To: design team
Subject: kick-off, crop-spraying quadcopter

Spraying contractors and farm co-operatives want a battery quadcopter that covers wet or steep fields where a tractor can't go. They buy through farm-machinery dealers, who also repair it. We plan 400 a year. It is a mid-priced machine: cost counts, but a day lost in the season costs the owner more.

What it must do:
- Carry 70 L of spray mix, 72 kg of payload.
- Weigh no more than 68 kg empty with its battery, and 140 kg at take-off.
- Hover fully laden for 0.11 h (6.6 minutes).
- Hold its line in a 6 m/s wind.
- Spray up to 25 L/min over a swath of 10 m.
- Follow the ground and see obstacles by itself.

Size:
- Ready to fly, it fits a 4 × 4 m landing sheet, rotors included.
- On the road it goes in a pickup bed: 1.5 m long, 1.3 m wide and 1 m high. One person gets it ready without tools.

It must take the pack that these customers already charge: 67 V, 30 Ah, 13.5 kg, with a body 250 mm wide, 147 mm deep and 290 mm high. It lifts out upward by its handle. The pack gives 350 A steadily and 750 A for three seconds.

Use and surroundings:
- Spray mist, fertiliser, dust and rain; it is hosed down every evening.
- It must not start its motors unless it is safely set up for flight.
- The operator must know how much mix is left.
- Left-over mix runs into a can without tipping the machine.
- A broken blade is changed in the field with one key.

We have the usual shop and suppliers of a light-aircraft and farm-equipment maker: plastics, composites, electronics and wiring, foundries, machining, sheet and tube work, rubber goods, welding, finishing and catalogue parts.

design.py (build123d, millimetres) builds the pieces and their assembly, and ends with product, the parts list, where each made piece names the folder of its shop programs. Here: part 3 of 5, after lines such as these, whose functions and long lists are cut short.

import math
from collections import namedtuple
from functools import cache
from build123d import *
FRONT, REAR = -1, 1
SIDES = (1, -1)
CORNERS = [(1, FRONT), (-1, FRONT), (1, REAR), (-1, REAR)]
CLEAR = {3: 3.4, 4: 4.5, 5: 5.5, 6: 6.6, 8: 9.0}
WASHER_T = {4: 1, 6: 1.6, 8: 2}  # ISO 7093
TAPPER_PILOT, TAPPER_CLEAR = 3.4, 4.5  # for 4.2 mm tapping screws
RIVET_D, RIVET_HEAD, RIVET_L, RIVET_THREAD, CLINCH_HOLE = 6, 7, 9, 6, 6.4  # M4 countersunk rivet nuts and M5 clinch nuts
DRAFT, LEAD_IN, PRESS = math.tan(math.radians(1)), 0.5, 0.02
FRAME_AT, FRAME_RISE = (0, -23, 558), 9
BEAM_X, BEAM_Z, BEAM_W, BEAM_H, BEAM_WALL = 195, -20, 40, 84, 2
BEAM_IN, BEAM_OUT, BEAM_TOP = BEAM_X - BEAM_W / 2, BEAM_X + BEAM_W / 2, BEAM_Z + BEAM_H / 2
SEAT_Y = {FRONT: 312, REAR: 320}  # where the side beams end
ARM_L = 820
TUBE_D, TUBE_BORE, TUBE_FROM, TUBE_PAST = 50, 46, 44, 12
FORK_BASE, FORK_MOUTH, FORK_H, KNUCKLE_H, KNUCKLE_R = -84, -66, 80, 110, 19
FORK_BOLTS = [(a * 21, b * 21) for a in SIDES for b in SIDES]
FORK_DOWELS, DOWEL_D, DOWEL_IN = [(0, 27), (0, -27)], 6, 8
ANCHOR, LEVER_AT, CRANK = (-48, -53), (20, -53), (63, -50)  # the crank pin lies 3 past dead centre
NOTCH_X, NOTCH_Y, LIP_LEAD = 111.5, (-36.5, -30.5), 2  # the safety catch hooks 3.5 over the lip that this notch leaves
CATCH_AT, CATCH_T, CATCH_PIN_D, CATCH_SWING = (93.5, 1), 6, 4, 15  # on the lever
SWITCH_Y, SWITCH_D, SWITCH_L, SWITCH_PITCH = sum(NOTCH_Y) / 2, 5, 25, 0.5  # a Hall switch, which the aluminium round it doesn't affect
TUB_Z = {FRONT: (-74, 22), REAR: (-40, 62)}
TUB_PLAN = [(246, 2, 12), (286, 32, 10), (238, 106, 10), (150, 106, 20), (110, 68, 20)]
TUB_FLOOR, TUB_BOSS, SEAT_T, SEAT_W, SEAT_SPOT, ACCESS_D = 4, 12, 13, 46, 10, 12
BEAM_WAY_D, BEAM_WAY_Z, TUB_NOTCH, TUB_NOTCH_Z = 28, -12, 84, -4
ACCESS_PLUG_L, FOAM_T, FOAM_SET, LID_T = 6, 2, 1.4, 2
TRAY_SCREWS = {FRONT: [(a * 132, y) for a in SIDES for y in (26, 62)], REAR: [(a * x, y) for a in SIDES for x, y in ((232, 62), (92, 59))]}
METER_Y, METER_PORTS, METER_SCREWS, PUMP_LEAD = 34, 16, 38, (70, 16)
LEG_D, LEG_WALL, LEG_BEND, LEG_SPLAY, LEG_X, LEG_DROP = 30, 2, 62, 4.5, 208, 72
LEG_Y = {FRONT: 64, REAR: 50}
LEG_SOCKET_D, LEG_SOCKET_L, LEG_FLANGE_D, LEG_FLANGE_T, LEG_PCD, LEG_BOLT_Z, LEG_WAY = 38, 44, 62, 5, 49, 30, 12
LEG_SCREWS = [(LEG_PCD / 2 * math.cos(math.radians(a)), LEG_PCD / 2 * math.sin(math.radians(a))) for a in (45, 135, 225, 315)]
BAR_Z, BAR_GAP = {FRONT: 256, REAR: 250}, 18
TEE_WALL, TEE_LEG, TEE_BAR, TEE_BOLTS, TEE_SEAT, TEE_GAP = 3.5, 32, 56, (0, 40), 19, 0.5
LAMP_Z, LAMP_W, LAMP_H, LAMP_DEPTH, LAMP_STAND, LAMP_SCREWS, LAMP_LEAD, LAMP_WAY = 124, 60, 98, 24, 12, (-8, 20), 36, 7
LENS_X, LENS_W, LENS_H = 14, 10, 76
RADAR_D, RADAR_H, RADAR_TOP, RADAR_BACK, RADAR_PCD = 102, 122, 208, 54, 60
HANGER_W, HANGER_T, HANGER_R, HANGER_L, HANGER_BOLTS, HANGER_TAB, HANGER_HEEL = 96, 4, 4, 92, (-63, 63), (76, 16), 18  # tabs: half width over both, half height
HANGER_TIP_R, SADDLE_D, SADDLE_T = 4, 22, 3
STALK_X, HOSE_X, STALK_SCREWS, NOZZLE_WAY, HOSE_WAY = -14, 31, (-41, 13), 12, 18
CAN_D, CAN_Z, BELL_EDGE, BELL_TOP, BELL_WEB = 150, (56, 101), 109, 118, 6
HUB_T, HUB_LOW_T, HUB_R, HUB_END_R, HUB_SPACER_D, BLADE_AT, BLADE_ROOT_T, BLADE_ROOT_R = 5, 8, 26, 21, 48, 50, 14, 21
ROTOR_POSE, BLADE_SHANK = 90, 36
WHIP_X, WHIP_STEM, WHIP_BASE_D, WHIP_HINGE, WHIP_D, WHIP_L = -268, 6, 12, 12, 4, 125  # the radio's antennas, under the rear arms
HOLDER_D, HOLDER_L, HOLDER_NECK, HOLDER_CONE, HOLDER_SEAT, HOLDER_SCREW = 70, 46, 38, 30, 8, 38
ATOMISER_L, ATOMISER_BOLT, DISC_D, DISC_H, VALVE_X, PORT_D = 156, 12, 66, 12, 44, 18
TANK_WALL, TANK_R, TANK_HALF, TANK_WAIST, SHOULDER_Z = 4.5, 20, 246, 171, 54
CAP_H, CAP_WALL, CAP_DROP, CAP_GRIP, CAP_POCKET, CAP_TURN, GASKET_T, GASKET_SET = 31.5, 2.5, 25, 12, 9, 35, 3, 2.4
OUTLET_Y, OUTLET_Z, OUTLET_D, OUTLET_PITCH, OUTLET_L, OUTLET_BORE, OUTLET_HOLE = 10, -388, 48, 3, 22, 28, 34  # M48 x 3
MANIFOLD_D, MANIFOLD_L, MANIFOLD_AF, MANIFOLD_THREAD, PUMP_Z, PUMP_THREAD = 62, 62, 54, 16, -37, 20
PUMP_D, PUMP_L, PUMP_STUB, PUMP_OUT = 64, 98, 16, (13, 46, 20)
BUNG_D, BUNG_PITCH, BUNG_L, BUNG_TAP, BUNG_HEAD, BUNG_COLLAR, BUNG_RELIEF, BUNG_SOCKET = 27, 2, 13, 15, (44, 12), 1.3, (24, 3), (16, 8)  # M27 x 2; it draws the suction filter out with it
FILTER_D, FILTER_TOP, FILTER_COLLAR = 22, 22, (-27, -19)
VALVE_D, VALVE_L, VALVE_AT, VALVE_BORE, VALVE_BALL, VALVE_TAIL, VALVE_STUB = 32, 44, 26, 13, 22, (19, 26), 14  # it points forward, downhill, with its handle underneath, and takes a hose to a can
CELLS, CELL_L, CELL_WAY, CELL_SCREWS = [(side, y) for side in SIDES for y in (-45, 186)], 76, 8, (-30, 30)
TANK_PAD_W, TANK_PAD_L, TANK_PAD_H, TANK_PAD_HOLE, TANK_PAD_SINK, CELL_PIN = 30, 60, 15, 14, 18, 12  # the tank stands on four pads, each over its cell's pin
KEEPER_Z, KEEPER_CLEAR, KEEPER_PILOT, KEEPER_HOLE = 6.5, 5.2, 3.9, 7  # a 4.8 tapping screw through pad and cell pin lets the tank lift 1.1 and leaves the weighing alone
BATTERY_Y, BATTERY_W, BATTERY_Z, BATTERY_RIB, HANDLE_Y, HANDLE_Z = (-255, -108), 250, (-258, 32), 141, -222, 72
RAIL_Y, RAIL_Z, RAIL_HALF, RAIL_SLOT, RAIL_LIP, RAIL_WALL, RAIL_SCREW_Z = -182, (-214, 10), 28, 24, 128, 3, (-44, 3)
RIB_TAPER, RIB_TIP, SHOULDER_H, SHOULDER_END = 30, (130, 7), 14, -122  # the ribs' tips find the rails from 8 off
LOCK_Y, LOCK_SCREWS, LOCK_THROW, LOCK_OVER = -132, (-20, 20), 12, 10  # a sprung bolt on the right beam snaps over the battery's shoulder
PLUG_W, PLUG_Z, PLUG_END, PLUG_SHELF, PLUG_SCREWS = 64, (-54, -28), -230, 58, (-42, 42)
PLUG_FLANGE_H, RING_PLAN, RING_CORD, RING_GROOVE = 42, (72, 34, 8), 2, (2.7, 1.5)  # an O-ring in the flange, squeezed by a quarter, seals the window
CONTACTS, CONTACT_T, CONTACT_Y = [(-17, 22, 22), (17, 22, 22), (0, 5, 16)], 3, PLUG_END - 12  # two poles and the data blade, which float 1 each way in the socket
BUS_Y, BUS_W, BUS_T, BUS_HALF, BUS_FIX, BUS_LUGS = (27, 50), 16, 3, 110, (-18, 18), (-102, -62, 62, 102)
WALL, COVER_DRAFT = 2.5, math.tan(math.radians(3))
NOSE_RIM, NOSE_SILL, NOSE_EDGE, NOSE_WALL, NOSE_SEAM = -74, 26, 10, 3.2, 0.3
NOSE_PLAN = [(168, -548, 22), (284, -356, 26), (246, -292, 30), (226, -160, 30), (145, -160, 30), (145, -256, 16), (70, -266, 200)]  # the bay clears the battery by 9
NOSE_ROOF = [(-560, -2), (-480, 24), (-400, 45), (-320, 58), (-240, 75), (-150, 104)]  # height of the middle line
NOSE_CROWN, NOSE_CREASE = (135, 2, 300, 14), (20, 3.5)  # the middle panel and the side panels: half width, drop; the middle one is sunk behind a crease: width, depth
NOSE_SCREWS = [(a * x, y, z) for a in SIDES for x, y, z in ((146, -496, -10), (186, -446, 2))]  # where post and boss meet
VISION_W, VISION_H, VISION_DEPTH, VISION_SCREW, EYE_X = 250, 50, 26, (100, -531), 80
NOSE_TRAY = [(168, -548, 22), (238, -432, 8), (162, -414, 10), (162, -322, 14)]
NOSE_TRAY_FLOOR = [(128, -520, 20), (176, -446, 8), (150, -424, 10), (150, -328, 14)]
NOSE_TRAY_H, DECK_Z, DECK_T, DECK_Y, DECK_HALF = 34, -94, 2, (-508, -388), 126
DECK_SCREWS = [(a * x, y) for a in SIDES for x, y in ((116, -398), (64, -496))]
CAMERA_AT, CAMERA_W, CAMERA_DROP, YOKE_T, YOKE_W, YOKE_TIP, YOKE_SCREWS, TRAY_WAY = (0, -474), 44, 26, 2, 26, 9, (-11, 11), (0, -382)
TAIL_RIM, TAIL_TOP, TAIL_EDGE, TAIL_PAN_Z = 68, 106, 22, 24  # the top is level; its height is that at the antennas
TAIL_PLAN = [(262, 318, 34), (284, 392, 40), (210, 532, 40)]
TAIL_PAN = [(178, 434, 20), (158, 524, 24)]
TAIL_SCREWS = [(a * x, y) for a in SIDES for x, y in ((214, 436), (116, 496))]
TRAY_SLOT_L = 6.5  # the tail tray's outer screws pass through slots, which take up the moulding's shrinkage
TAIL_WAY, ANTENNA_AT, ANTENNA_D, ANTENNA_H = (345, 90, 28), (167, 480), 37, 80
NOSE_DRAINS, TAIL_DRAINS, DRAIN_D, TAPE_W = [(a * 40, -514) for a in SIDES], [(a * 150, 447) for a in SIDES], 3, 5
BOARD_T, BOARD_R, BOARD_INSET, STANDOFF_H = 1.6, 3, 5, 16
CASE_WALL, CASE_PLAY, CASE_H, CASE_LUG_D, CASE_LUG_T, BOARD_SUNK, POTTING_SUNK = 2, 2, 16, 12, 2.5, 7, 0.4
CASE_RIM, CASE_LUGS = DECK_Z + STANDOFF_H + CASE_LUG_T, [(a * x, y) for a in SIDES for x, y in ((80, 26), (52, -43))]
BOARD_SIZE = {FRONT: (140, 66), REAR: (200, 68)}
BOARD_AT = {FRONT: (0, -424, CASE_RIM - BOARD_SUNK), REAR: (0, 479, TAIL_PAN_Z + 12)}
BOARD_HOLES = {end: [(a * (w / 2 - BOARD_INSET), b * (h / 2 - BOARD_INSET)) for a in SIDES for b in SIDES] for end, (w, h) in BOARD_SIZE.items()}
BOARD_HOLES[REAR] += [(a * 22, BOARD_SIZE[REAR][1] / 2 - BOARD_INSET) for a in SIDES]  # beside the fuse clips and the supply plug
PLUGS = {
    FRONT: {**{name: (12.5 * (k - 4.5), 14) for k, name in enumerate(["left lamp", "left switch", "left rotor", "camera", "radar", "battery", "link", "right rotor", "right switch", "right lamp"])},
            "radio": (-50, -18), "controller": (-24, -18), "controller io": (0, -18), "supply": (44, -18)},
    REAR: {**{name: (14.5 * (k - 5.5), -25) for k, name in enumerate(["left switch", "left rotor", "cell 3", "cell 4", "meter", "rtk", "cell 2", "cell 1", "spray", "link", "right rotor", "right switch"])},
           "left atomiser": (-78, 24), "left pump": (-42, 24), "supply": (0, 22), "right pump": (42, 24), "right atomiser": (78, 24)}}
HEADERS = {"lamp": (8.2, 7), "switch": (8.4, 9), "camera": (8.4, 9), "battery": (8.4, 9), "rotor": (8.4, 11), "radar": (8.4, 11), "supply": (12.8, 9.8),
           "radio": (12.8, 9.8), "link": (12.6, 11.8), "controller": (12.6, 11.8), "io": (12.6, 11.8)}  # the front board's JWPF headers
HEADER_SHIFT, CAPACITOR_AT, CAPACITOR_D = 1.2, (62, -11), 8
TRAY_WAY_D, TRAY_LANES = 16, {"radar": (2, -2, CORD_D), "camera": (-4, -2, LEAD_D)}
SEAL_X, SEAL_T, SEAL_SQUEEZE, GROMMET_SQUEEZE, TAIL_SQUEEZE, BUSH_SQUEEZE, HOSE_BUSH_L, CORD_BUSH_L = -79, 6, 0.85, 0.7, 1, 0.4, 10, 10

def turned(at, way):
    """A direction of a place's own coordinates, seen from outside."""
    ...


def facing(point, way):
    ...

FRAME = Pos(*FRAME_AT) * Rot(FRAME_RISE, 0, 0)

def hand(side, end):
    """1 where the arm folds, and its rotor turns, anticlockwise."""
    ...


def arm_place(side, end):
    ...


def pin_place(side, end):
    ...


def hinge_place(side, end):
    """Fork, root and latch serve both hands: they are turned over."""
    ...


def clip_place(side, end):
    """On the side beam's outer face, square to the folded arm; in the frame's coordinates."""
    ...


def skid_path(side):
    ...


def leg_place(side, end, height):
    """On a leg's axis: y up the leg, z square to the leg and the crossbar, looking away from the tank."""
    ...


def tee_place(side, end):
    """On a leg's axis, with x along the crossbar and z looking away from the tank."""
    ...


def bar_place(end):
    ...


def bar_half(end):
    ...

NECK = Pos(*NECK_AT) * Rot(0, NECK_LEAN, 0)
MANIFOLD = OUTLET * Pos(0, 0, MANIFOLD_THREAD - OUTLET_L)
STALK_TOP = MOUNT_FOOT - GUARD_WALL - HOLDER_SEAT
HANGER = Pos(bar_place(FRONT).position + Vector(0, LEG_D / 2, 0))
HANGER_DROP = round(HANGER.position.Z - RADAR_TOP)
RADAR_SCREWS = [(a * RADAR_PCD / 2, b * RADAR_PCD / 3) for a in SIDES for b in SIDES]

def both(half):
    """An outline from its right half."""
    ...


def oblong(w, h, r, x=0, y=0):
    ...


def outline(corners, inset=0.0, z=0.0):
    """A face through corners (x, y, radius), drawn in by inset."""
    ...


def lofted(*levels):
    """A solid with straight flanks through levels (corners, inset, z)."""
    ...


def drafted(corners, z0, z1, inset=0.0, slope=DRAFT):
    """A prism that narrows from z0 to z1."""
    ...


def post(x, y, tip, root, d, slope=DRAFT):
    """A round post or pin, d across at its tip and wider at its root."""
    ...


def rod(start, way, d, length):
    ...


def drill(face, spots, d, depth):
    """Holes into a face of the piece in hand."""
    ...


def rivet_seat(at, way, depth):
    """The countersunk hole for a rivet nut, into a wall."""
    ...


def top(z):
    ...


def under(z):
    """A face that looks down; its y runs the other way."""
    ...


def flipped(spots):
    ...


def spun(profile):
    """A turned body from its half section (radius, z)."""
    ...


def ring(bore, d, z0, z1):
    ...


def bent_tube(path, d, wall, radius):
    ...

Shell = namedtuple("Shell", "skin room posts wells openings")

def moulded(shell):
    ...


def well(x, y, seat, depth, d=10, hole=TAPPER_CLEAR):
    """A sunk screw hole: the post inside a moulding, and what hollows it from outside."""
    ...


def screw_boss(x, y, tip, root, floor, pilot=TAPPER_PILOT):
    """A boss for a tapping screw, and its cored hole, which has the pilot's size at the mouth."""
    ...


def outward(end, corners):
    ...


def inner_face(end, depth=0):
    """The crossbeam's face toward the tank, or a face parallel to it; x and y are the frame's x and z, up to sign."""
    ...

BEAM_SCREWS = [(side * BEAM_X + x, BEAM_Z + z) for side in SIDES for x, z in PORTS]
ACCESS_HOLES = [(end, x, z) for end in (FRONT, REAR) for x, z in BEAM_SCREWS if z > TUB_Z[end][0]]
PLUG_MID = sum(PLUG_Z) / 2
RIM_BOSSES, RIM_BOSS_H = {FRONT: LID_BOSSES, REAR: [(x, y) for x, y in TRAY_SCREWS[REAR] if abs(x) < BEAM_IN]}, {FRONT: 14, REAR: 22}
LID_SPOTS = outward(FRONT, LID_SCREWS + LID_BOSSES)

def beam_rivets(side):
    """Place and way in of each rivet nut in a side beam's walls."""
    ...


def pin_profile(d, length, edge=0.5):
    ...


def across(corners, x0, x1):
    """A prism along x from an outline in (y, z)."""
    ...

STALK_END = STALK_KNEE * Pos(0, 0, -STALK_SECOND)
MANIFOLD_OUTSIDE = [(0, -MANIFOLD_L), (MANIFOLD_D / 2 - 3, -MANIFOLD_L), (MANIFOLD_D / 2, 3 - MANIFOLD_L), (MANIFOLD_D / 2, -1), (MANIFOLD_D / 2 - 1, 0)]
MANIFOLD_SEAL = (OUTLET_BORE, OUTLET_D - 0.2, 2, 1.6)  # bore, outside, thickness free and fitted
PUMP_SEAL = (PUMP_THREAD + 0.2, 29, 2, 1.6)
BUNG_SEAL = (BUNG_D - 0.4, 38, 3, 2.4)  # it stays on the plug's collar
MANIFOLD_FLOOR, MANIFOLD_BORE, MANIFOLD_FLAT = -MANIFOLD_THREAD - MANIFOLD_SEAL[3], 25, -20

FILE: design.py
BUNG_MOUTH = [(BUNG_D / 2 + 0.5, -MANIFOLD_L), (BUNG_D / 2 + 0.5, 1 - MANIFOLD_L), (MANIFOLD_BORE / 2, 2.5 - MANIFOLD_L)]  # leads the plug in and clears its collar
MANIFOLD_PORTS = [Plane((x * MANIFOLD_AF / 2, y * MANIFOLD_AF / 2, PUMP_Z), x_dir=(0, 0, 1), z_dir=(x, y, 0)) for x, y in ((1, 0), (-1, 0), (0, -1))]  # two pumps and the drain valve


def make_manifold():
    with BuildPart() as manifold:
        add(spun([*MANIFOLD_OUTSIDE, (0, 0)]))
        drill(top(0), [(0, 0)], OUTLET_D, -MANIFOLD_FLOOR)
        drill(top(0), [(0, 0)], MANIFOLD_BORE, MANIFOLD_L)
        drill(under(-MANIFOLD_L), [(0, 0)], BUNG_D, BUNG_TAP)
        add(spun([(MANIFOLD_BORE / 2, -MANIFOLD_L), *BUNG_MOUTH]), mode=Mode.SUBTRACT)
        for face in MANIFOLD_PORTS:
            extrude(face * outline(oblong(2 * (MANIFOLD_L + MANIFOLD_FLAT), MANIFOLD_D, 0, -MANIFOLD_L - PUMP_Z)), 10, mode=Mode.SUBTRACT)
            drill(face, [(0, 0)], PUMP_THREAD, MANIFOLD_AF / 2 - 6)
    return manifold.part


def make_outlet_gasket():
    return ring(*MANIFOLD_SEAL[:2], 0, MANIFOLD_SEAL[2])


def make_pump_gasket():
    return ring(*PUMP_SEAL[:2], 0, PUMP_SEAL[2])


BUNG_SHANK = [(BUNG_D / 2 - 1.3, BUNG_L), (BUNG_D / 2, BUNG_L - 0.75)]

BUNG_GRIP = [(BUNG_HEAD[0] / 2, 0), (BUNG_HEAD[0] / 2, 1 - BUNG_HEAD[1]), (BUNG_HEAD[0] / 2 - 1, -BUNG_HEAD[1])]


def make_filter_plug():
    """Turned by its knurled head; the origin lies on its gasket."""
    relief_d, relief = BUNG_RELIEF
    groove = [(BUNG_D / 2, BUNG_COLLAR + relief), (relief_d / 2, BUNG_COLLAR + relief), (relief_d / 2, BUNG_COLLAR), (BUNG_D / 2, BUNG_COLLAR)]
    with BuildPart() as plug:
        add(spun([(0, BUNG_L), *BUNG_SHANK, *groove, (BUNG_D / 2, 0), *BUNG_GRIP, (0, -BUNG_HEAD[1])]))
        drill(top(BUNG_L), [(0, 0)], *BUNG_SOCKET)
    return plug.part


def make_plug_gasket():
    return ring(*BUNG_SEAL[:2], 0, BUNG_SEAL[2])


def make_suction_filter():
    """A mesh thimble stands up through the outlet; its collar shuts the manifold's bore above the ports."""
    (low, high), r, bore = FILTER_COLLAR, MANIFOLD_BORE / 2 - 0.05, FILTER_D / 2 - 1.5
    seat, (foot_d, foot) = BUNG_L - MANIFOLD_L - BUNG_SEAL[3], BUNG_SOCKET
    with BuildPart() as cage:
        add(spun([(0, seat - foot + 1), (foot_d / 2 - 0.5, seat - foot + 1), (foot_d / 2 + 0.04, seat - foot + 2), (foot_d / 2 + 0.04, seat), (r, seat), (r, high), (FILTER_D / 2, high),
                  (FILTER_D / 2, FILTER_TOP), (bore, FILTER_TOP), (bore, seat + 2), (0, seat + 2)]))
        for z0, z1 in ((seat + 3, low), (high + 1, FILTER_TOP - 2)):
            with BuildSketch(top(z0)):
                Rectangle(MANIFOLD_D, VALVE_BORE)
                Rectangle(VALVE_BORE, MANIFOLD_D)
            extrude(amount=z1 - z0, mode=Mode.SUBTRACT)
    return cage.part


VALVE_STEM = Plane((0, 0, VALVE_AT), x_dir=(0, 1, 0), z_dir=(1, 0, 0))


def make_drain_valve():
    """Along z from its gasket; the stem looks along +x, and a peg stops the handle across and along the flow."""
    r, bore, (tail_d, tail) = VALVE_D / 2, VALVE_BORE / 2, VALVE_TAIL
    barbs = [at for n in range(3) for at in ((tail_d / 2, VALVE_L + tail - 18 + 6 * n), (tail_d / 2 + 1, VALVE_L + tail - 18 + 6 * n))]
    with BuildPart() as body:
        add(spun([(bore, -VALVE_STUB), (PUMP_THREAD / 2, -VALVE_STUB), (PUMP_THREAD / 2, 0), (r - 1, 0), (r, 1), (r, VALVE_L - 4), (r - 4, VALVE_L), (tail_d / 2, VALVE_L), *barbs,
                  (tail_d / 2 - 0.5, VALVE_L + tail), (bore, VALVE_L + tail)]))
        add(rod(VALVE_STEM.origin, VALVE_STEM.z_dir, VALVE_BALL + 2, r + 2))
        extrude(VALVE_STEM.offset(r + 2) * outline(oblong(4, 4, 0, 6, 6)), 4)
        add([rod((-VALVE_BALL / 2 + 1, 0, VALVE_AT), (1, 0, 0), d, length) for d, length in ((VALVE_BALL + 0.1, VALVE_BALL - 2), (8.1, VALVE_D))], mode=Mode.SUBTRACT)
    return body.part


def make_drain_handle():
    """Shut as drawn."""
    with BuildPart() as handle:
        add([rod((-VALVE_BALL / 2 + 1.05, 0, VALVE_AT), (1, 0, 0), d, length) for d, length in ((VALVE_BALL, VALVE_BALL - 2.1), (8, VALVE_D))])
        add(rod((0, -VALVE_BALL, VALVE_AT), (0, 1, 0), VALVE_BORE, 2 * VALVE_BALL), mode=Mode.SUBTRACT)
        extrude(VALVE_STEM.offset(VALVE_D / 2 + 2.3) * outline(oblong(44, 8, 3)), 10)
    return handle.part


def make_pump():
    """Along z from its gasket; the outlet looks along +y."""
    r = PUMP_D / 2
    with BuildPart() as pump:
        add(spun([(7, -PUMP_STUB), (PUMP_THREAD / 2, -PUMP_STUB), (PUMP_THREAD / 2, 0), (15, 0), (15, 8), (r - 2, 8), (r, 10), (r, 36), (r - 5, 40), (r - 5, PUMP_L - 4), (r - 9, PUMP_L), (0, PUMP_L), (0, 44), (4.05, 44), (4.05, 29), (r - 6, 29), (r - 6, 12), (7, 12)]))
        x, y, z = PUMP_OUT
        add(rod((x, 24, z), (0, 1, 0), PORT_D, y - 24))
        add(rod((x, 10, z), (0, 1, 0), 9, y), mode=Mode.SUBTRACT)
        add([ring(2 * r - 12, 2 * r - 4, z, z + 2.5) for z in range(48, 88, 7)])
    return pump.part


def make_impeller():
    with BuildPart() as impeller:
        add(spun([(0, 20), (4, 25), (23, 25), (23, 28), (4, 28), (4, 43.9), (0, 43.9)]))
        with BuildSketch(top(14)):
            with PolarLocations(14, 6):
                Rectangle(15, 2, rotation=35)
        extrude(amount=11)
    return impeller.part


METER_OUT = (54, 34)


def make_flow_meter():
    with BuildPart() as meter:
        extrude(outline(oblong(90, 34, 6)), 48)
        for a in SIDES:
            add([rod((a * METER_PORTS, 0, 0), (0, 0, -1), PORT_D, 18), rod((a * 40, 0, METER_OUT[1]), (a, 0, 0), PORT_D, METER_OUT[0] - 40)])
            add([rod((a * METER_PORTS, 0, METER_OUT[1] + 4.4), (0, 0, -1), 9, 60), rod((a * (METER_PORTS - 4), 0, METER_OUT[1]), (a, 0, 0), 8, 50)], mode=Mode.SUBTRACT)
        drill(under(0), [(a * METER_SCREWS, 0) for a in SIDES], 4, 11)
    return meter.part


def make_load_cell():
    high, r = SHOULDER_Z - TANK_PAD_H - BEAM_TOP, CELL_PIN / 2
    with BuildPart() as cell:
        extrude(outline(oblong(26, CELL_L, 5)), 4)
        extrude(outline(oblong(26, 44, 3), z=4), high - 5)
        add(spun([(0, high - 1), (13, high - 1), (13, high), (r, high), (r, high + 10.5), (r - 3, high + 14), (0, high + 14)]))
        drill(Plane.YZ.offset(r), [(0, high + KEEPER_Z)], KEEPER_HOLE, CELL_PIN)
        drill(Plane.YZ.offset(13), [(-9, 9), (9, 9)], 7, 26)
        drill(top(4), [(0, y) for y in CELL_SCREWS], CLEAR[4], 4)
    return cell.part

# ---------------------------------------------------------------- landing gear

LEG_SOCKET_OUTSIDE = [(LEG_FLANGE_D / 2, 0), (LEG_FLANGE_D / 2, -LEG_FLANGE_T), (LEG_SOCKET_D / 2, -LEG_FLANGE_T), (LEG_SOCKET_D / 2, 1 - LEG_SOCKET_L), (LEG_SOCKET_D / 2 - 1, -LEG_SOCKET_L)]
LEG_SOCKET_INSIDE = [(LEG_D / 2 + 1.1, -LEG_SOCKET_L), (LEG_D / 2 + 0.1, 1 - LEG_SOCKET_L), (LEG_D / 2 + 0.1, -LEG_FLANGE_T), (11, -LEG_FLANGE_T), (11, 0)]


def make_leg_socket():
    with BuildPart() as socket:
        add(spun(LEG_SOCKET_OUTSIDE + LEG_SOCKET_INSIDE))
        drill(top(0), LEG_SCREWS, CLEAR[5], LEG_FLANGE_T)
        drill(Plane.YZ.offset(LEG_SOCKET_D / 2), [(0, -LEG_BOLT_Z)], CLEAR[5], LEG_SOCKET_D)
    return socket.part


def socket_place(side, end):
    return FRAME * Pos(side * LEG_X, end * (SEAT_Y[end] + LEG_Y[end]), TUB_Z[end][0])


def skid_holes(side):
    """Place, way in, diameter and depth of each hole."""
    r, holes = LEG_D / 2, []
    for end in (FRONT, REAR):
        tee = tee_place(side, end)
        holes.append(((socket_place(side, end) * Pos(r, 0, -LEG_BOLT_Z)).position, Vector(-1, 0, 0), CLEAR[5], LEG_D))
        holes.append(((tee * Pos(0, 0, r)).position, turned(tee, (0, 0, -1)), CLEAR[4], LEG_D))
    lamp = leg_place(side, FRONT, LAMP_Z)
    return [*holes, ((lamp * Pos(0, LAMP_LEAD, r)).position, turned(lamp, (0, 0, -1)), LAMP_WAY, 4)]


def skid_rivets(side):
    """Place and way in of the lamp's rivet nuts, sunk under the tube's round."""
    lamp = leg_place(side, FRONT, LAMP_Z)
    return [((lamp * Pos(0, y, LEG_D / 2 - 0.5)).position, turned(lamp, (0, 0, -1))) for y in LAMP_SCREWS]


def make_skid(side):
    with BuildPart() as skid:
        add(bent_tube(skid_path(side), LEG_D, LEG_WALL, LEG_BEND))
        add([rod(at - way, way, d, depth + 2) for at, way, d, depth in skid_holes(side)], mode=Mode.SUBTRACT)
        add([rivet_seat(at, way, 4) for at, way in skid_rivets(side)], mode=Mode.SUBTRACT)
    return skid.part


def make_right_skid():
    return make_skid(1)


def make_left_skid():
    return make_skid(-1)


def bar_holes(end):
    holes = [(Vector(a * (bar_half(end) - TEE_BOLTS[1]), 0, 0), Vector(0, 0, 1), CLEAR[4]) for a in SIDES]
    back = turned(bar_place(end).inverse(), (0, 1, 0))
    return holes + [(Vector(x, 0, 0), back, CLEAR[4]) for x in HANGER_BOLTS if end == FRONT]


def bar_length(end):
    return round(2 * (bar_half(end) - BAR_GAP))


def make_crossbar(end):
    with BuildPart() as bar:
        with BuildSketch(Plane.YZ):
            Circle(LEG_D / 2)
            Circle(LEG_D / 2 - LEG_WALL, mode=Mode.SUBTRACT)
        extrude(amount=bar_length(end) / 2, both=True)
        add([rod(at - way * LEG_D, way, d, 2 * LEG_D) for at, way, d in bar_holes(end)], mode=Mode.SUBTRACT)
    return bar.part


def make_front_crossbar():
    return make_crossbar(FRONT)


def make_rear_crossbar():
    return make_crossbar(REAR)


@cache
def tee_half(lean):
    """The crossbar lies along x; the leg leans toward it at the top."""
    leg, axis = Vector(lean * math.sin(math.radians(LEG_SPLAY)), math.cos(math.radians(LEG_SPLAY)), 0), Vector(0, 0, -TEE_GAP)
    with BuildPart() as skin:
        add([rod(axis - leg * 60, leg, LEG_D + 2 * TEE_WALL, 120), rod(axis, (1, 0, 0), LEG_D + 2 * TEE_WALL - 0.4, 80)])
        add([post(x, 0, TEE_SEAT - TEE_GAP, 10, 11, 5 * DRAFT) for x in TEE_BOLTS])
        add(drafted(oblong(TEE_BAR + 40, 2 * TEE_LEG, 0, (TEE_BAR - 40) / 2), 0, 30, slope=2 * DRAFT), mode=Mode.INTERSECT)
    room = rod(axis - leg * 50, leg, LEG_D, 100).fuse(rod(axis + Vector(4, 0, 0), (1, 0, 0), LEG_D, 70))
    return Shell(skin.part, room, [], [], [post(x, 0, TEE_SEAT + 1, 10, CLEAR[4]) for x in TEE_BOLTS])


def make_right_tee_half():
    return moulded(tee_half(1))


def make_left_tee_half():
    return moulded(tee_half(-1))


@cache
def lamp_frame():
    plan = oblong(LAMP_W, LAMP_H, 11)
    skin = lofted((plan, 0, 0), (plan, 0.7, LAMP_DEPTH - 2), (plan, 2.5, LAMP_DEPTH))
    room = drafted(plan, -1, LAMP_DEPTH - WALL, WALL, 2 * DRAFT)
    windows = [drafted(oblong(LENS_W + 1, LENS_H + 1, 3, a * LENS_X), LAMP_DEPTH - 4, LAMP_DEPTH + 1) for a in SIDES]
    saddle = rod((0, -LAMP_H, -LAMP_STAND), (0, 1, 0), LEG_D + 1, 2 * LAMP_H)
    return Shell(skin, room, [], [], [*windows, saddle, *[post(0, y, LAMP_DEPTH + 1, LAMP_DEPTH - 4, CLEAR[4]) for y in LAMP_SCREWS]])


def make_lamp_frame():
    return moulded(lamp_frame())


def make_lamp():
    with BuildPart() as lamp:
        extrude(outline(oblong(LAMP_W - 9, LAMP_H - 9, 7), z=1), LAMP_DEPTH - WALL - 1)
        for a in SIDES:
            extrude(outline(oblong(LENS_W, LENS_H, 2.5, a * LENS_X), z=LAMP_DEPTH - WALL), WALL)
        add(rod((0, -LAMP_H, -LAMP_STAND), (0, 1, 0), LEG_D, 2 * LAMP_H), mode=Mode.SUBTRACT)
        drill(top(LAMP_DEPTH), [(0, y) for y in LAMP_SCREWS], CLEAR[4], LAMP_DEPTH)
    return lamp.part


RADAR_WAY, HANGER_FRONT, HANGER_KNEE = 16, SADDLE_T + HANGER_T + HANGER_R, HANGER_T + HANGER_R - HANGER_DROP
HANGER_CHEEK = [(HANGER_FRONT, HANGER_TAB[1], 0), (HANGER_FRONT + 16, HANGER_TAB[1], 10), (HANGER_L, HANGER_HEEL - HANGER_DROP, 4), (HANGER_L, HANGER_KNEE, 0), (HANGER_FRONT, HANGER_KNEE, 0)]


def make_radar_hanger():
    """A shelf between two deep cheeks, each with a tab that is bolted to the crossbar; the origin lies on the back of the bar.
    With the radar its first mode is 115 Hz; the rotors turn at 20 to 38 Hz."""
    t, r, low, half, (tip, tab) = HANGER_T, HANGER_R, -HANGER_DROP, HANGER_W / 2, HANGER_TAB
    with BuildPart() as hanger:
        with BuildSketch(Plane.XZ.offset(-HANGER_FRONT)):
            add(outline(both([(half, low, r + t), (half, HANGER_KNEE + 1, 0), (half - t, HANGER_KNEE + 1, 0), (half - t, low + t, r)])))
        extrude(amount=HANGER_FRONT - HANGER_L)
        for a in SIDES:
            add(across(HANGER_CHEEK, a * (half - t), a * half))
            plan = [(half - t, HANGER_FRONT + 1, 0), (half - t, SADDLE_T, r + t), (tip, SADDLE_T, 0), (tip, SADDLE_T + t, 0), (half, SADDLE_T + t, r), (half, HANGER_FRONT + 1, 0)]
            extrude(outline([(a * x, y, radius) for x, y, radius in plan]), tab, both=True)
        fillet(hanger.edges().filter_by(Axis.Y).filter_by(lambda edge: abs(edge.center().X) > tip - 0.1), HANGER_TIP_R)
        drill(Plane.XZ.offset(-SADDLE_T), [(x, 0) for x in HANGER_BOLTS], CLEAR[4], t)
        drill(top(low + t), [(x, RADAR_BACK + y) for x, y in RADAR_SCREWS], CLEAR[4], t)
        drill(top(low + t), [(0, RADAR_BACK)], RADAR_WAY, t)
    return hanger.part


def make_hanger_saddle():
    """Gives a tab a flat seat on the round crossbar."""
    with BuildPart() as saddle:
        add(rod((0, SADDLE_T, 0), (0, -1, 0), SADDLE_D, SADDLE_T + 4))
        add(rod((-SADDLE_D, -LEG_D / 2, 0), (1, 0, 0), LEG_D, 2 * SADDLE_D), mode=Mode.SUBTRACT)
        drill(Plane.XZ.offset(1), [(0, 0)], CLEAR[4], SADDLE_T + 1)
    return saddle.part


def make_radar():
    r = RADAR_D / 2
    with BuildPart() as radar:
        add(spun([(0, 0), (r, 0), (r + 2, -2), (r + 2, -22), (r, -24), (r - 1, -RADAR_H), (0, -RADAR_H)]))
        fillet(radar.edges().filter_by(GeomType.CIRCLE).sort_by(Axis.Z)[0], 9)
        drill(top(0), RADAR_SCREWS, 4, 10)
    return radar.part


# ---------------------------------------------------------------- battery and power

def make_battery():
    (front, back), (low, high) = BATTERY_Y, BATTERY_Z
    with BuildPart() as pack:
        extrude(outline(oblong(BATTERY_W, back - front, 14, 0, (front + back) / 2), z=low), high - low)
        chamfer(pack.faces().filter_by(Plane.XY).edges(), 5)
        rib = oblong(2 * BATTERY_RIB, RAIL_SLOT - 1, 2, 0, RAIL_Y)
        add(lofted((oblong(2 * RIB_TIP[0], RIB_TIP[1], 2, 0, RAIL_Y), 0, low + 20), (rib, 0, low + 20 + RIB_TAPER), (rib, 0, RAIL_Z[1])))
        start = RAIL_Y - RAIL_HALF
        extrude(outline(oblong(2 * BATTERY_RIB, SHOULDER_END - start, 4, 0, (start + SHOULDER_END) / 2), z=RAIL_Z[1]), SHOULDER_H)
        extrude(outline(oblong(PLUG_W + 2, 2 * (PLUG_END + 1 - front), 0, 0, front), z=low), PLUG_Z[1] + 0.5 - low, mode=Mode.SUBTRACT)
        for x, width, height in CONTACTS:  # contact slots
            extrude(outline(oblong(width + 1, CONTACT_T, 0, x, CONTACT_Y), z=PLUG_Z[1]), height + 2, mode=Mode.SUBTRACT)
        for x in (-100, -76, -52, 52, 76, 100):  # cooling channels
            extrude(outline(oblong(10, 8, 0, x, front), z=low + 24), 200, mode=Mode.SUBTRACT)
        with BuildSketch(Plane.XZ.offset(-HANDLE_Y)):
            with BuildLine():
                for drop, half in ((0, 108), (9, 92)):
                    ThreePointArc((-half, high - 1), (0, HANDLE_Z - drop), (half, high - 1))
                for a in SIDES:
                    Line((a * 92, high - 1), (a * 108, high - 1))
            make_face()
        extrude(amount=11, both=True)
        add(rod((70, back - 34, high), (0, 0, 1), 20, 3))  # main switch
    return pack.part


def make_battery_socket():
    (low, high), seat = PLUG_Z, -SEAT_Y[FRONT]
    with BuildPart() as socket:
        extrude(inner_face(FRONT, PLUG_SHELF) * outline(oblong(PLUG_W, high - low, 4, 0, PLUG_MID)), PLUG_SHELF + PLUG_END - seat)
        extrude(inner_face(FRONT) * outline(oblong(2 * PLUG_SCREWS[1] + 16, PLUG_FLANGE_H, 5, 0, PLUG_MID)), 6)
        outside, inside = (outline(oblong(*RING_PLAN, 0, PLUG_MID), -a * RING_GROOVE[0] / 2) for a in SIDES)
        extrude(inner_face(FRONT) * (outside - inside), RING_GROOVE[1], mode=Mode.SUBTRACT)
        for x, width, height in CONTACTS:
            blade = oblong(width, CONTACT_T, 0, x, CONTACT_Y)
            add(lofted((blade, 0, high), (blade, 0, high + height - 3), (blade, 1.2, high + height)))
        drill(inner_face(FRONT, -6), [(x, PLUG_MID) for x in PLUG_SCREWS], CLEAR[5], 6)
        drill(top(high), outward(FRONT, [(x, y) for x in BUS_FIX for y in BUS_Y]), 5, 14)
    return socket.part


def make_socket_ring():
    path = outline(oblong(*RING_PLAN, 0, PLUG_MID), z=RING_GROOVE[1] - RING_CORD / 2).outer_wire()
    with BuildPart() as seal:
        with BuildSketch(Plane(path @ 0, z_dir=path % 0)):
            Circle(RING_CORD / 2)
        sweep(path=path)
    return seal.part


LOCK_NOSE, LOCK_MOUTH, LOCK_KNOB = BATTERY_RIB - LOCK_OVER - BEAM_X, BATTERY_RIB + 5 - BEAM_X, -30
LOCK_BOLT_Z = RAIL_Z[1] + SHOULDER_H + 0.5 - BEAM_TOP


def make_battery_lock():
    with BuildPart() as case:
        extrude(outline(oblong(30, 54, 4)), 2)
        extrude(outline(oblong(15 - LOCK_MOUTH, 18, 2, (15 + LOCK_MOUTH) / 2)), 15)
        extrude(Plane.YZ.offset(LOCK_MOUTH) * outline(oblong(12.2, 10.2, 0, 0, LOCK_BOLT_Z + 5)), LOCK_THROW - 7 - LOCK_MOUTH, mode=Mode.SUBTRACT)
        extrude(outline(oblong(8 + LOCK_THROW, 8.2, 0, LOCK_KNOB + LOCK_THROW / 2), z=10), 5, mode=Mode.SUBTRACT)
        drill(top(2), [(0, y) for y in LOCK_SCREWS], CLEAR[4], 2)
    return case.part


def make_lock_bolt():
    """The battery's shoulder pushes its bevel aside; a spring in the case throws it back."""
    low, high = LOCK_BOLT_Z, LOCK_BOLT_Z + 10
    with BuildPart() as bolt:
        extrude(Plane.XZ * outline([(LOCK_NOSE, low, 0), (-7, low, 0), (-7, high, 0), (LOCK_NOSE + LOCK_OVER + 0.5, high, 0), (LOCK_NOSE, low + 1, 0)]), 6, both=True)
        extrude(outline(oblong(8, 8, 0, LOCK_KNOB), z=high), 4)
        extrude(outline(oblong(10, 18, 4, LOCK_KNOB), z=high + 3), 14)
    return bolt.part


BUS_PLAN = oblong(2 * BUS_HALF, BUS_W, 3)


def make_busbar():
    with BuildPart() as bar:
        extrude(outline(BUS_PLAN), BUS_T)
        drill(top(BUS_T), [(x, 0) for x in BUS_FIX], CLEAR[5], BUS_T)
        drill(top(BUS_T), [(x, 0) for x in BUS_LUGS], CLINCH_HOLE - PRESS, BUS_T)
    return bar.part


LUG_T, LUG_END, LUG_YAW, LUG_AXIS, SMALL_LUG_AXIS = 1.5, 22, 20, 4, 3


def make_lug(height):
    with BuildPart() as lug:
        extrude(outline(oblong(18, 11, 5, 3)), LUG_T)
        add(rod((9, 0, height), (1, 0, 0), 2 * height - 0.4, LUG_END - 9))
        drill(top(LUG_T), [(0, 0)], 5.3, LUG_T)
    return lug.part


def make_cable_lug():
    return make_lug(LUG_AXIS)


def make_small_lug():
    return make_lug(SMALL_LUG_AXIS)


FUSE_END, FUSE_AXIS = 35, 14


def make_tap_fuse():
    """Bolted to the plus busbar, so that no thin wire lies ahead of it."""
    with BuildPart() as fuse:
        extrude(outline(oblong(18, 11, 5, 3)), LUG_T)
        extrude(outline(oblong(FUSE_END - 9, 12, 2, (FUSE_END + 9) / 2), z=0.5), FUSE_AXIS + 4)
        drill(top(LUG_T), [(0, 0)], 5.3, LUG_T)
    return fuse.part


def make_board(end):
    with BuildPart() as board:
        extrude(outline(oblong(*BOARD_SIZE[end], BOARD_R)), BOARD_T)
        drill(top(BOARD_T), BOARD_HOLES[end], 3.2, BOARD_T)
    return board.part


def make_front_board():
    return make_board(FRONT)


def make_rear_board():
    return make_board(REAR)


CASE_PLAN = oblong(*[size + 2 * (CASE_WALL + CASE_PLAY) for size in BOARD_SIZE[FRONT]], BOARD_R + CASE_WALL + CASE_PLAY)


@cache
def board_case():
    """Upside down: a potting tray that hangs from four lugs on its rim."""
    with BuildPart() as skin:
        for x, y in CASE_LUGS:
            end_on = abs(x) > BOARD_SIZE[FRONT][0] / 2
            add(drafted(oblong(CASE_LUG_D * (1 + end_on), CASE_LUG_D * (2 - end_on), 5, x - end_on * math.copysign(CASE_LUG_D / 2, x), y + (not end_on) * CASE_LUG_D / 2), 0, CASE_LUG_T))
        add(drafted(CASE_PLAN, 0, CASE_H))
    bosses = [screw_boss(x, y, BOARD_SUNK, CASE_H - 1, CASE_H - CASE_WALL, 2.4) for x, y in BOARD_HOLES[FRONT]]
    holes = [post(x, y, CASE_LUG_T + 1, -1, CLEAR[3]) for x, y in CASE_LUGS]
    return Shell(skin.part, drafted(CASE_PLAN, -1, CASE_H - CASE_WALL, CASE_WALL), [b[0] for b in bosses], [], [*holes, *[b[1] for b in bosses]])


def make_board_case():
    return moulded(board_case())


def make_potting():
    """Poured round the tested board, whose underside is the origin."""
    case, level = Pos(0, 0, BOARD_SUNK) * Rot(0, 180, 0), BOARD_SUNK - POTTING_SUNK
    with BuildPart() as resin:
        add(case * board_case().room)
        split(bisect_by=top(level), keep=Keep.BOTTOM)
        add([case * boss for boss in board_case().posts], mode=Mode.SUBTRACT)
        extrude(outline(oblong(*BOARD_SIZE[FRONT], BOARD_R)), BOARD_T, mode=Mode.SUBTRACT)
        drill(top(BOARD_T + 2.5), BOARD_HOLES[FRONT], 5.6, 2.5)
        with BuildSketch(top(BOARD_T)):
            for name, (x, y) in PLUGS[FRONT].items():
                with Locations((x + math.copysign(HEADER_SHIFT, y), y)):
                    Rectangle(*HEADERS[name.split()[-1]])
            with Locations(CAPACITOR_AT):
                Circle(CAPACITOR_D / 2)
        extrude(amount=level, mode=Mode.SUBTRACT)
    return resin.part


DECK_PLAN = both([(DECK_HALF - 14, DECK_Y[0], 10), (DECK_HALF, DECK_Y[0] + 24, 10), (DECK_HALF, DECK_Y[1], 6)])
STANDOFF_HOLE = 4.2
STANDOFF_SPOTS = [(BOARD_AT[FRONT][0] + x, BOARD_AT[FRONT][1] + y) for x, y in CASE_LUGS]
DECK_WINDOW = oblong(100, 36, 6, *BOARD_AT[FRONT][:2])


def make_deck():
    with BuildPart() as deck:
        extrude(outline(DECK_PLAN), DECK_T)
        extrude(outline(DECK_WINDOW), DECK_T, mode=Mode.SUBTRACT)
        drill(top(DECK_T), DECK_SCREWS, TAPPER_CLEAR, DECK_T)
        drill(top(DECK_T), STANDOFF_SPOTS, STANDOFF_HOLE - PRESS, DECK_T)
    return deck.part


def housed_unit(w, d, h, sockets):
    """A cased module with its sockets on the lid."""
    with BuildPart() as unit:
        extrude(outline(oblong(w, d, 5)), h)
        chamfer(unit.faces().sort_by(Axis.Z)[-1].edges(), 2)
        for x, y in sockets:
            extrude(outline(oblong(10, 7, 1, x, y), z=h), 5)
    return unit.part


CONTROLLER, RADIO = (78, 42, 18, [(-24, 8), (0, 8), (24, 8), (24, -8), (-12, -8)]), (44, 66, 20, [(8, -20), (-8, 20), (-8, 6)])
POWER, RTK = (44, 60, 18, [(-8, -18), (-8, 18), (8, -18)]), (80, 40, 14, [(15, -8), (-15, -8), (-7.25, 10)])


def make_flight_controller():
    return housed_unit(*CONTROLLER)


def make_radio():
    return housed_unit(*RADIO)


def make_power_module():
    return housed_unit(*POWER)


def make_rtk_receiver():
    return housed_unit(*RTK)


def make_antenna():
    r = ANTENNA_D / 2
    return spun([(0, -12), (6, -12), (6, 0), (r + 1, 0), (r + 1, 10), (r, 11), (r - 0.5, ANTENNA_H - 3), (r - 3, ANTENNA_H), (0, ANTENNA_H)])


VISION_FACE = NOSE_PLAN[0][1]


def make_vision_bar():
    with BuildPart() as bar:
        add(lofted(*[(oblong(VISION_W - 2 * z * 5 * DRAFT, VISION_DEPTH - z * COVER_DRAFT, 4, 0, VISION_FACE + (VISION_DEPTH + z * COVER_DRAFT) / 2), 0, z) for z in (0, VISION_H)]))
        for a in SIDES:
            extrude(Plane.XZ.offset(-VISION_FACE - 6) * outline(oblong(30, 20, 5, a * EYE_X, VISION_H - 14)), 10, mode=Mode.SUBTRACT)
        drill(under(0), flipped([(a * VISION_SCREW[0], VISION_SCREW[1]) for a in SIDES]), 4, 12)
    return bar.part


def make_vision_eye():
    with BuildPart() as eye:
        extrude(Plane.XZ * outline(oblong(30, 20, 5)), 12)
        drill(Plane.XZ.offset(12), [(0, 0)], 14, 3)
    return eye.part


def make_camera_yoke():
    t, half, low = YOKE_T, CAMERA_W / 2, -CAMERA_DROP - YOKE_TIP
    with BuildPart() as yoke:
        with BuildSketch(Plane.XZ):
            add(outline(both([(half + t, 0, 2 * t), (half + t, low, 0), (half, low, 0), (half, -t, t)])))
        extrude(amount=YOKE_W / 2, both=True)
        drill(top(0), [(x, 0) for x in YOKE_SCREWS], TAPPER_CLEAR, t)
        drill(Plane.YZ.offset(half + t), [(0, -CAMERA_DROP)], CLEAR[4], CAMERA_W + 2 * t)
    return yoke.part


def make_camera():
    with BuildPart() as camera:
        extrude(Plane.YZ * outline(oblong(40, 30, 9)), CAMERA_W / 2, both=True)
        add(rod((0, -19, 0), (0, -1, 0), 22, 10))
        for a in SIDES:
            add(rod((a * CAMERA_W / 2, 0, 0), (-a, 0, 0), 4, 9), mode=Mode.SUBTRACT)
    return camera.part


# ---------------------------------------------------------------- covers

def roof_height(y):
    return next(z0 + (z1 - z0) * (y - y0) / (y1 - y0) for (y0, z0), (y1, z1) in zip(NOSE_ROOF, NOSE_ROOF[1:]) if y0 <= y <= y1) - NOSE_RIM


def side_drop(x):
    x1, drop1, x2, drop2 = NOSE_CROWN
    return drop1 + (drop2 - drop1) * (abs(x) - x1) / (x2 - x1)


def nose_body(inset):
    (x1, drop1, x2, drop2), (width, sunk) = NOSE_CROWN, NOSE_CREASE
    middle = [(x, sunk + drop1 * (x / x1) ** 2) for x in (x1 / 2, x1 - 2 * width, x1 - 1.3 * width, x1 - width)]
    side = [(x, side_drop(x)) for x in (x1, x1 + 0.3 * width, x1 + width, (x1 + x2) / 2, x2)]
    crown = [(0, sunk), *[(a * x, drop) for a in SIDES for x, drop in middle + side]]
    with BuildPart() as nose:
        for y, z in NOSE_ROOF:
            z -= NOSE_RIM + 1.04 * inset
            with BuildSketch(Plane.XZ.offset(-y)):
                with BuildLine():
                    Spline(*[(x, z - drop) for x, drop in sorted(crown)])
                    Polyline((x2, z - drop2), (x2, -5), (-x2, -5), (-x2, z - drop2))
                make_face()
        loft()
        low = -1 if inset else 0
        add(drafted(both(NOSE_PLAN), low, 190, inset + low * COVER_DRAFT, COVER_DRAFT), mode=Mode.INTERSECT)
        fillet(nose.faces().sort_by(SortBy.AREA)[-2:].sort_by(Axis.Z)[-1].edges(), NOSE_EDGE - inset)
    return nose.part


@cache
def nose_cover():
    bosses = [screw_boss(x, y, z - NOSE_RIM - NOSE_SEAM, roof_height(y) + 5, roof_height(y) - NOSE_WALL - side_drop(x) + 0.3) for x, y, z in NOSE_SCREWS]
    frame_way = drafted(both([(190, -412, 0), (262, -456, 0), (340, -340, 0), (340, -100, 0)]), -1, NOSE_SILL - NOSE_RIM, slope=COVER_DRAFT)
    vision = lofted(*[(oblong(VISION_W + 1 - 2 * z * 5 * DRAFT, 20 - z * DRAFT, 0, 0, VISION_FACE), 0, z) for z in (-1, VISION_H + 0.5)])
    return Shell(nose_body(0), nose_body(NOSE_WALL), [b[0] for b in bosses], [], [frame_way, vision, *[b[1] for b in bosses]])


def make_nose_cover():
    return moulded(nose_cover())

@cache
def nose_tray():
    """Upside down."""
    high, rim, floor = NOSE_TRAY_H, both(NOSE_TRAY), both(NOSE_TRAY_FLOOR)
    skin = lofted((rim, 0, 0), (rim, 0.4, 6), (floor, 0, high))
    room = lofted((rim, WALL - 0.05, -1), (rim, WALL + 0.6, 5), (floor, 1.5, high - WALL))
    wells = [well(x, y, NOSE_RIM - z, high) for x, y, z in NOSE_SCREWS]
    wells += [well(x, y, 0, high, 11, CLEAR[5]) for x, y in outward(FRONT, TRAY_SCREWS[FRONT])]
    wells += [well(a * VISION_SCREW[0], VISION_SCREW[1], 0, high, 9) for a in SIDES]
    bosses = [screw_boss(x, y, NOSE_RIM - DECK_Z, high, high - WALL + 0.5) for x, y in DECK_SCREWS]
    bosses += [(post(x, CAMERA_AT[1], high - 11.5, high, 8), post(x, CAMERA_AT[1], high + 1, high - 12, TAPPER_PILOT - 0.1, DRAFT / 2)) for x in YOKE_SCREWS]
    ways = [(*TRAY_WAY, TRAY_WAY_D), *[(x, y, DRAIN_D) for x, y in NOSE_DRAINS]]
    return Shell(skin, room, [w[0] for w in wells + bosses], [w[1] for w in wells], [*[b[1] for b in bosses], *[post(x, y, high + 1, high - 4, d) for x, y, d in ways]])


def make_nose_tray():
    return moulded(nose_tray())


TAIL_ROOF = Pos(0, ANTENNA_AT[1], TAIL_TOP - TAIL_RIM) * Rot(-FRAME_RISE, 0, 0)


def tail_body(inset):
    low = -1 if inset else 0
    with BuildPart() as tail:
        add(drafted(both(TAIL_PLAN), low, 80, inset + low * COVER_DRAFT, COVER_DRAFT))
        split(bisect_by=Plane(TAIL_ROOF).offset(-inset), keep=Keep.BOTTOM)
        fillet(tail.faces().sort_by(Axis.Z)[-1].edges(), TAIL_EDGE - inset)
    return tail.part


TAIL_JOINT = 14


@cache
def tail_cover():
    high = TAIL_TOP - TAIL_RIM
    bosses = [screw_boss(x, y, TAIL_JOINT - FOAM_SET, high + 20, high - WALL - (y - ANTENNA_AT[1]) * math.tan(math.radians(FRAME_RISE))) for x, y in TAIL_SCREWS]
    holes = [post(a * ANTENNA_AT[0], ANTENNA_AT[1], high + 3, high - 6, 13) for a in SIDES]
    return Shell(tail_body(0), tail_body(WALL), [b[0] for b in bosses], [], [*holes, *[b[1] for b in bosses]])


def make_tail_cover():
    return moulded(tail_cover())


@cache
def tail_tray():
    """Upside down: a shelf that closes the rear crossbeam, and a pan behind it for the board."""
    shelf, pan = TAIL_RIM - TUB_Z[REAR][1], TAIL_RIM - TAIL_PAN_Z
    skin = drafted(both(TAIL_PLAN), 0, shelf, slope=0.2).fuse(drafted(both(TAIL_PAN), 1, pan, slope=0.15))
    room = drafted(both(TAIL_PLAN), -1, shelf - WALL, WALL - 0.2, 0.2).fuse(drafted(both(TAIL_PAN), 1, pan - WALL, WALL, 0.15))
    wells = [well(x, y, -TAIL_JOINT, pan if abs(x) < TAIL_PAN[1][0] else shelf) for x, y in TAIL_SCREWS]
    bosses = [screw_boss(BOARD_AT[REAR][0] + x, BOARD_AT[REAR][1] + y, TAIL_RIM - BOARD_AT[REAR][2], pan, pan - WALL, 2.4) for x, y in BOARD_HOLES[REAR]]
    with BuildPart() as slots:
        with BuildSketch(top(shelf + 1)):
            with Locations(*[(x, y) for x, y in outward(REAR, TRAY_SCREWS[REAR]) if abs(x) > BEAM_IN]):
                SlotOverall(TRAY_SLOT_L, CLEAR[5])
        extrude(amount=-5, taper=-1)
    holes = [*slots.solids(), *[post(x, y, shelf + 1, shelf - 4, CLEAR[5]) for x, y in outward(REAR, RIM_BOSSES[REAR])]]
    holes += [post(x, y, pan + 1, pan - 4, DRAIN_D) for x, y in TAIL_DRAINS]
    way = drafted(oblong(2 * TAIL_WAY[1], TAIL_WAY[2], 10, 0, TAIL_WAY[0]), shelf - 4, shelf + 1)
    return Shell(skin, room, [w[0] for w in wells + bosses], [w[1] for w in wells], [way, *holes, *[b[1] for b in bosses]])


def make_tail_tray():
    return moulded(tail_tray())


def make_tail_gasket():
    with BuildPart() as tape:
        extrude(outline(both(TAIL_PLAN)), FOAM_T)
        extrude(outline(both(TAIL_PLAN), TAPE_W), FOAM_T, mode=Mode.SUBTRACT)
    return tape.part


# ---------------------------------------------------------------- standard parts

def make_rivet_nut():
    r, sunk = RIVET_D / 2, (RIVET_HEAD - RIVET_D) / 2
    outside = [(RIVET_HEAD / 2, 0), (r, -sunk), (r, -RIVET_L)]
    return spun([*outside, (2, -RIVET_L), (2, RIVET_THREAD - RIVET_L), (2.3, RIVET_THREAD - RIVET_L), (2.3, 0)])


def make_socket_screw(d, length, head):
    with BuildPart() as screw:
        add(spun([(0, -length), (0.38 * d, -length), (d / 2, 0.12 * d - length), (d / 2, 0), *head, (0, head[-1][1])]))
        with BuildSketch(top(head[-1][1])):
            RegularPolygon(0.4 * head[-1][0] + 0.12 * d, 6, major_radius=False)
        extrude(amount=-0.55 * head[-1][1], mode=Mode.SUBTRACT)
    return screw.part


@cache
def make_standard(name):
    kind, size = name.split()
    d, *rest = [float(v) for v in size.lstrip("M").split("x")]
    if kind == "ISO4762":
        r = {3: 5.5, 4: 7, 5: 8.5, 6: 10, 8: 13}[d] / 2
        return make_socket_screw(d, rest[0], [(r, 0), (r, 0.9 * d), (r - 0.1 * d, d)])
    if kind == "ISO7380":
        r, h = {4: (3.8, 2.2), 5: (4.75, 2.75), 6: (5.25, 3.3), 8: (7, 4.4)}[d]
        return make_socket_screw(d, rest[0], [(r, 0), (r, 0.15 * h), (0.9 * r, 0.4 * h), (0.45 * r, h)])
    if kind == "ISO10642":
        with BuildPart() as screw:
            add(spun([(0, -rest[0]), (0.4 * d, -rest[0]), (d / 2, 0.1 * d - rest[0]), (d / 2, -0.62 * d), (1.12 * d, 0), (0, 0)]))
            with BuildSketch():
                RegularPolygon(0.31 * d, 6, major_radius=False)
            extrude(amount=-0.44 * d, mode=Mode.SUBTRACT)
        return screw.part
    if kind == "TAPPING":
        r, h = 0.95 * d, 0.83 * d
        with BuildPart() as screw:
            add(spun([(0, -rest[0]), (0.1 * d, -rest[0]), (d / 2, 0.8 * d - rest[0]), (d / 2, 0), (r, 0), (r, 0.58 * h), (0.65 * r, h), (0, h)]))
            with BuildSketch(top(h)):
                Rectangle(d, 0.2 * d)
                Rectangle(0.2 * d, d)
            extrude(amount=-0.5 * h, mode=Mode.SUBTRACT)
        return screw.part
    if kind == "ISO2338":
        return spun(pin_profile(d, rest[0], 0.1 * d))
    if kind == "ISO7093":
        return ring(d + (0.4 if d > 4 else 0.3), 3 * d, 0, WASHER_T[d])
    if kind == "CLINCH":
        return spun([(d / 2, -0.9), (CLINCH_HOLE / 2, -0.9), (CLINCH_HOLE / 2, 0), (4.35, 0), (4.35, 2), (d / 2, 2)])
    if kind == "STANDOFF":
        return spun([(d / 2, 0), (STANDOFF_HOLE / 2, 0), (STANDOFF_HOLE / 2, rest[0]), (d / 2, rest[0])])
    flats, high, collar = {"ISO10511 M4": (7, 3.2, 5), "ISO7040 M5": (8, 4.7, 6.2), "ISO4035 M12": (18, 6, 6)}[name]
    with BuildPart() as nut:
        with BuildSketch():
            RegularPolygon(flats / 2, 6, major_radius=False)
        extrude(amount=high)
        add(post(0, 0, collar, high - 1, 0.8 * flats, 0.2))
        drill(top(collar), [(0, 0)], d, collar)
    return nut.part


# ---------------------------------------------------------------- the copies

UP, DOWN, OVER = (0, 0, 1), (0, 0, -1), Rot(180, 0, 0)
ARMS, PINS, HINGES = ([place(*corner) for corner in CORNERS] for place in (arm_place, pin_place, hinge_place))
ENDS = [arm * Pos(ARM_L, 0, 0) for arm in ARMS]
ROTORS = [end * Rot(0, 0, ROTOR_POSE) for end in ENDS]
PIVOTS = [rotor * Rot(0, 0, a) * Pos(BLADE_AT, 0, BELL_TOP + HUB_LOW_T) for rotor in ROTORS for a in (0, 180)]
STUDS = [hinge * Pos((ANCHOR[0] + CRANK[0]) / 2, (ANCHOR[1] + CRANK[1]) / 2, 0) * Rot(0, 0, math.degrees(math.atan2(CRANK[1] - ANCHOR[1], CRANK[0] - ANCHOR[0]))) for hinge in HINGES]
LEVERS = [hinge * Pos(*LEVER_AT, 0) for hinge in HINGES]
CATCHES = [lever * Pos(*CATCH_AT, 0) for lever in LEVERS]
WHIPS = [end * Pos(WHIP_X, 0, -TUBE_D / 2 - WHIP_HINGE) for end in ENDS[2:]]
SEALS = [pin * Pos(SEAL_X, 0, 0) * Rot(0, 0, 90 - 90 * hand(*corner)) for pin, corner in zip(PINS, CORNERS)]
BEAM_SEALS = ["Front right beam seal", "Front left beam seal", "Rear right beam seal", "Rear left beam seal"]
CLIPS = [FRAME * clip_place(*corner) for corner in CORNERS]
STALKS = [end * Pos(STALK_X, 0, STALK_TOP) for end in ENDS[2:]]
ATOMISERS = [stalk * STALK_END for stalk in STALKS]
SOCKETS, TEES = ([place(*corner) for corner in CORNERS] for place in (socket_place, tee_place))
TEE_HALVES = [(tee * turn * Pos(0, 0, TEE_GAP), turned(tee * turn, (0, 1, 0)).Z > 0) for tee in TEES for turn in (Location(), OVER)]
LAMPS = [leg_place(side, FRONT, LAMP_Z) * Pos(0, 0, LAMP_STAND) for side in SIDES]
RAILS = [FRAME * Pos(side * BEAM_IN, RAIL_Y, 0) * Rot(0, 0, 90 + side * 90) for side in SIDES]
CELL_PLACES = [FRAME * Pos(side * BEAM_X, y, BEAM_TOP) for side, y in CELLS]
PUMPS = [FRAME * MANIFOLD * Pos(side * (MANIFOLD_AF / 2 + PUMP_SEAL[3]), 0, PUMP_Z) * Rot(0, side * 90, 0) for side in SIDES]
DRAIN, BUNG = FRAME * MANIFOLD * MANIFOLD_PORTS[2].offset(PUMP_SEAL[3]).location * Rot(0, 0, 180), FRAME * MANIFOLD * Pos(0, 0, -MANIFOLD_L - BUNG_SEAL[3])
BUSBARS = [FRAME * Pos(0, -SEAT_Y[FRONT] - y, PLUG_Z[1]) for y in BUS_Y]
LUGS = {(k, x): bar * Pos(x, 0, BUS_T) * Rot(0, 0, 90 - math.copysign(90 - LUG_YAW * (abs(x) == BUS_LUGS[2]) * SIDES[k], x)) for k, bar in enumerate(BUSBARS) for x in (*BUS_LUGS, *BUS_FIX)}
STALK_BOLTS = [at for stalk, foot in zip(STALKS, ATOMISERS) for at in (stalk * Pos(0, 0, HOLDER_SEAT - HOLDER_SCREW), foot * Pos(0, 0, ATOMISER_BOLT))]
NOSE, TAIL = FRAME * Pos(0, 0, NOSE_RIM), FRAME * Pos(0, 0, TAIL_RIM)
TAIL_COVER, LOCK = TAIL * Pos(0, 0, FOAM_SET), FRAME * Pos(BEAM_X, LOCK_Y, BEAM_TOP)
LID = FRAME * Pos(0, 0, TUB_Z[FRONT][1] + FOAM_SET)
CAP = FRAME * NECK * Pos(0, 0, -CAP_DROP) * Rot(0, 0, CAP_TURN)
TRAY_UNDER = Rot(0, 180, 0)
YOKE = NOSE * Pos(*CAMERA_AT, -NOSE_TRAY_H)
METER = FRAME * Pos(0, SEAT_Y[REAR] + METER_Y, TUB_Z[REAR][0] + TUB_FLOOR)
RADAR = HANGER * Pos(0, RADAR_BACK, -HANGER_DROP)
BOARDS = {end: FRAME * Pos(*BOARD_AT[end]) for end in (FRONT, REAR)}
ON_DECK, ON_SHELF = FRAME * Pos(0, 0, DECK_Z + DECK_T), FRAME * Pos(0, 0, TUB_Z[REAR][1] + WALL)


def spots_at(places, spots, z, way=UP):
    return [place * facing((x, y, z), way) for place in places for x, y in spots]


PLACES = {
    "Front crossbeam": [FRAME], "Rear crossbeam": [FRAME], "Right beam": [FRAME], "Left beam": [FRAME],
    "Rivet nut": [FRAME * facing(at, -way) for side in SIDES for at, way in beam_rivets(side)] + [facing(at, -way) for side in SIDES for at, way in skid_rivets(side)],
    "Beam screw": [FRAME * facing((x, end * (SEAT_Y[end] + SEAT_SPOT), z), (0, end, 0)) for end in (FRONT, REAR) for x, z in BEAM_SCREWS],
    "Access plug": [FRAME * facing((x, end * (SEAT_Y[end] + TUB_PLAN[2][1] - DRAFT * (TUB_Z[end][1] - z)), z), (0, end, 0)) for end, x, z in ACCESS_HOLES],
    "Busbar lid": [LID], "Lid gasket": [LID * Pos(0, 0, -FOAM_T)], "Lid screw": spots_at([LID], LID_SPOTS, LID_T),
    "Nose seal": [FRAME * Pos(0, -SEAT_Y[FRONT] - TUB_PLAN[-1][1] + 2, 0) * Rot(90, 0, 0)], "Tail seal": [ON_SHELF * Pos(0, 0, -WALL / 2)],
    "Fork": HINGES,
    **{name: [FRAME * Plane((side * BEAM_X, end * (SEAT_Y[end] + SEAL_T / 2), BEAM_WAY_Z), x_dir=(side, 0, 0), z_dir=(0, -side, 0)).location] for name, (side, end) in zip(BEAM_SEALS, CORNERS)},
    "Tray seal": [NOSE * Pos(*TRAY_WAY, WALL / 2 - NOSE_TRAY_H)], "Socket ring": [FRAME * inner_face(FRONT).location],
    "Fork dowel": [hinge * facing((FORK_BASE - DOWEL_IN, y, z), (1, 0, 0)) for hinge in HINGES for y, z in FORK_DOWELS],
    "Fork bolt": [hinge * facing((FORK_MOUTH, y, z), (1, 0, 0)) for hinge in HINGES for y, z in FORK_BOLTS],
    "Front cable seal": SEALS[:2], "Rear cable seal": SEALS[2:],
    "Arm switch": [hinge * facing((NOTCH_X - SWITCH_L, SWITCH_Y, 0), (1, 0, 0)) for hinge in HINGES],
    "Parking clip": CLIPS[:2], "Rear parking clip": CLIPS[2:],
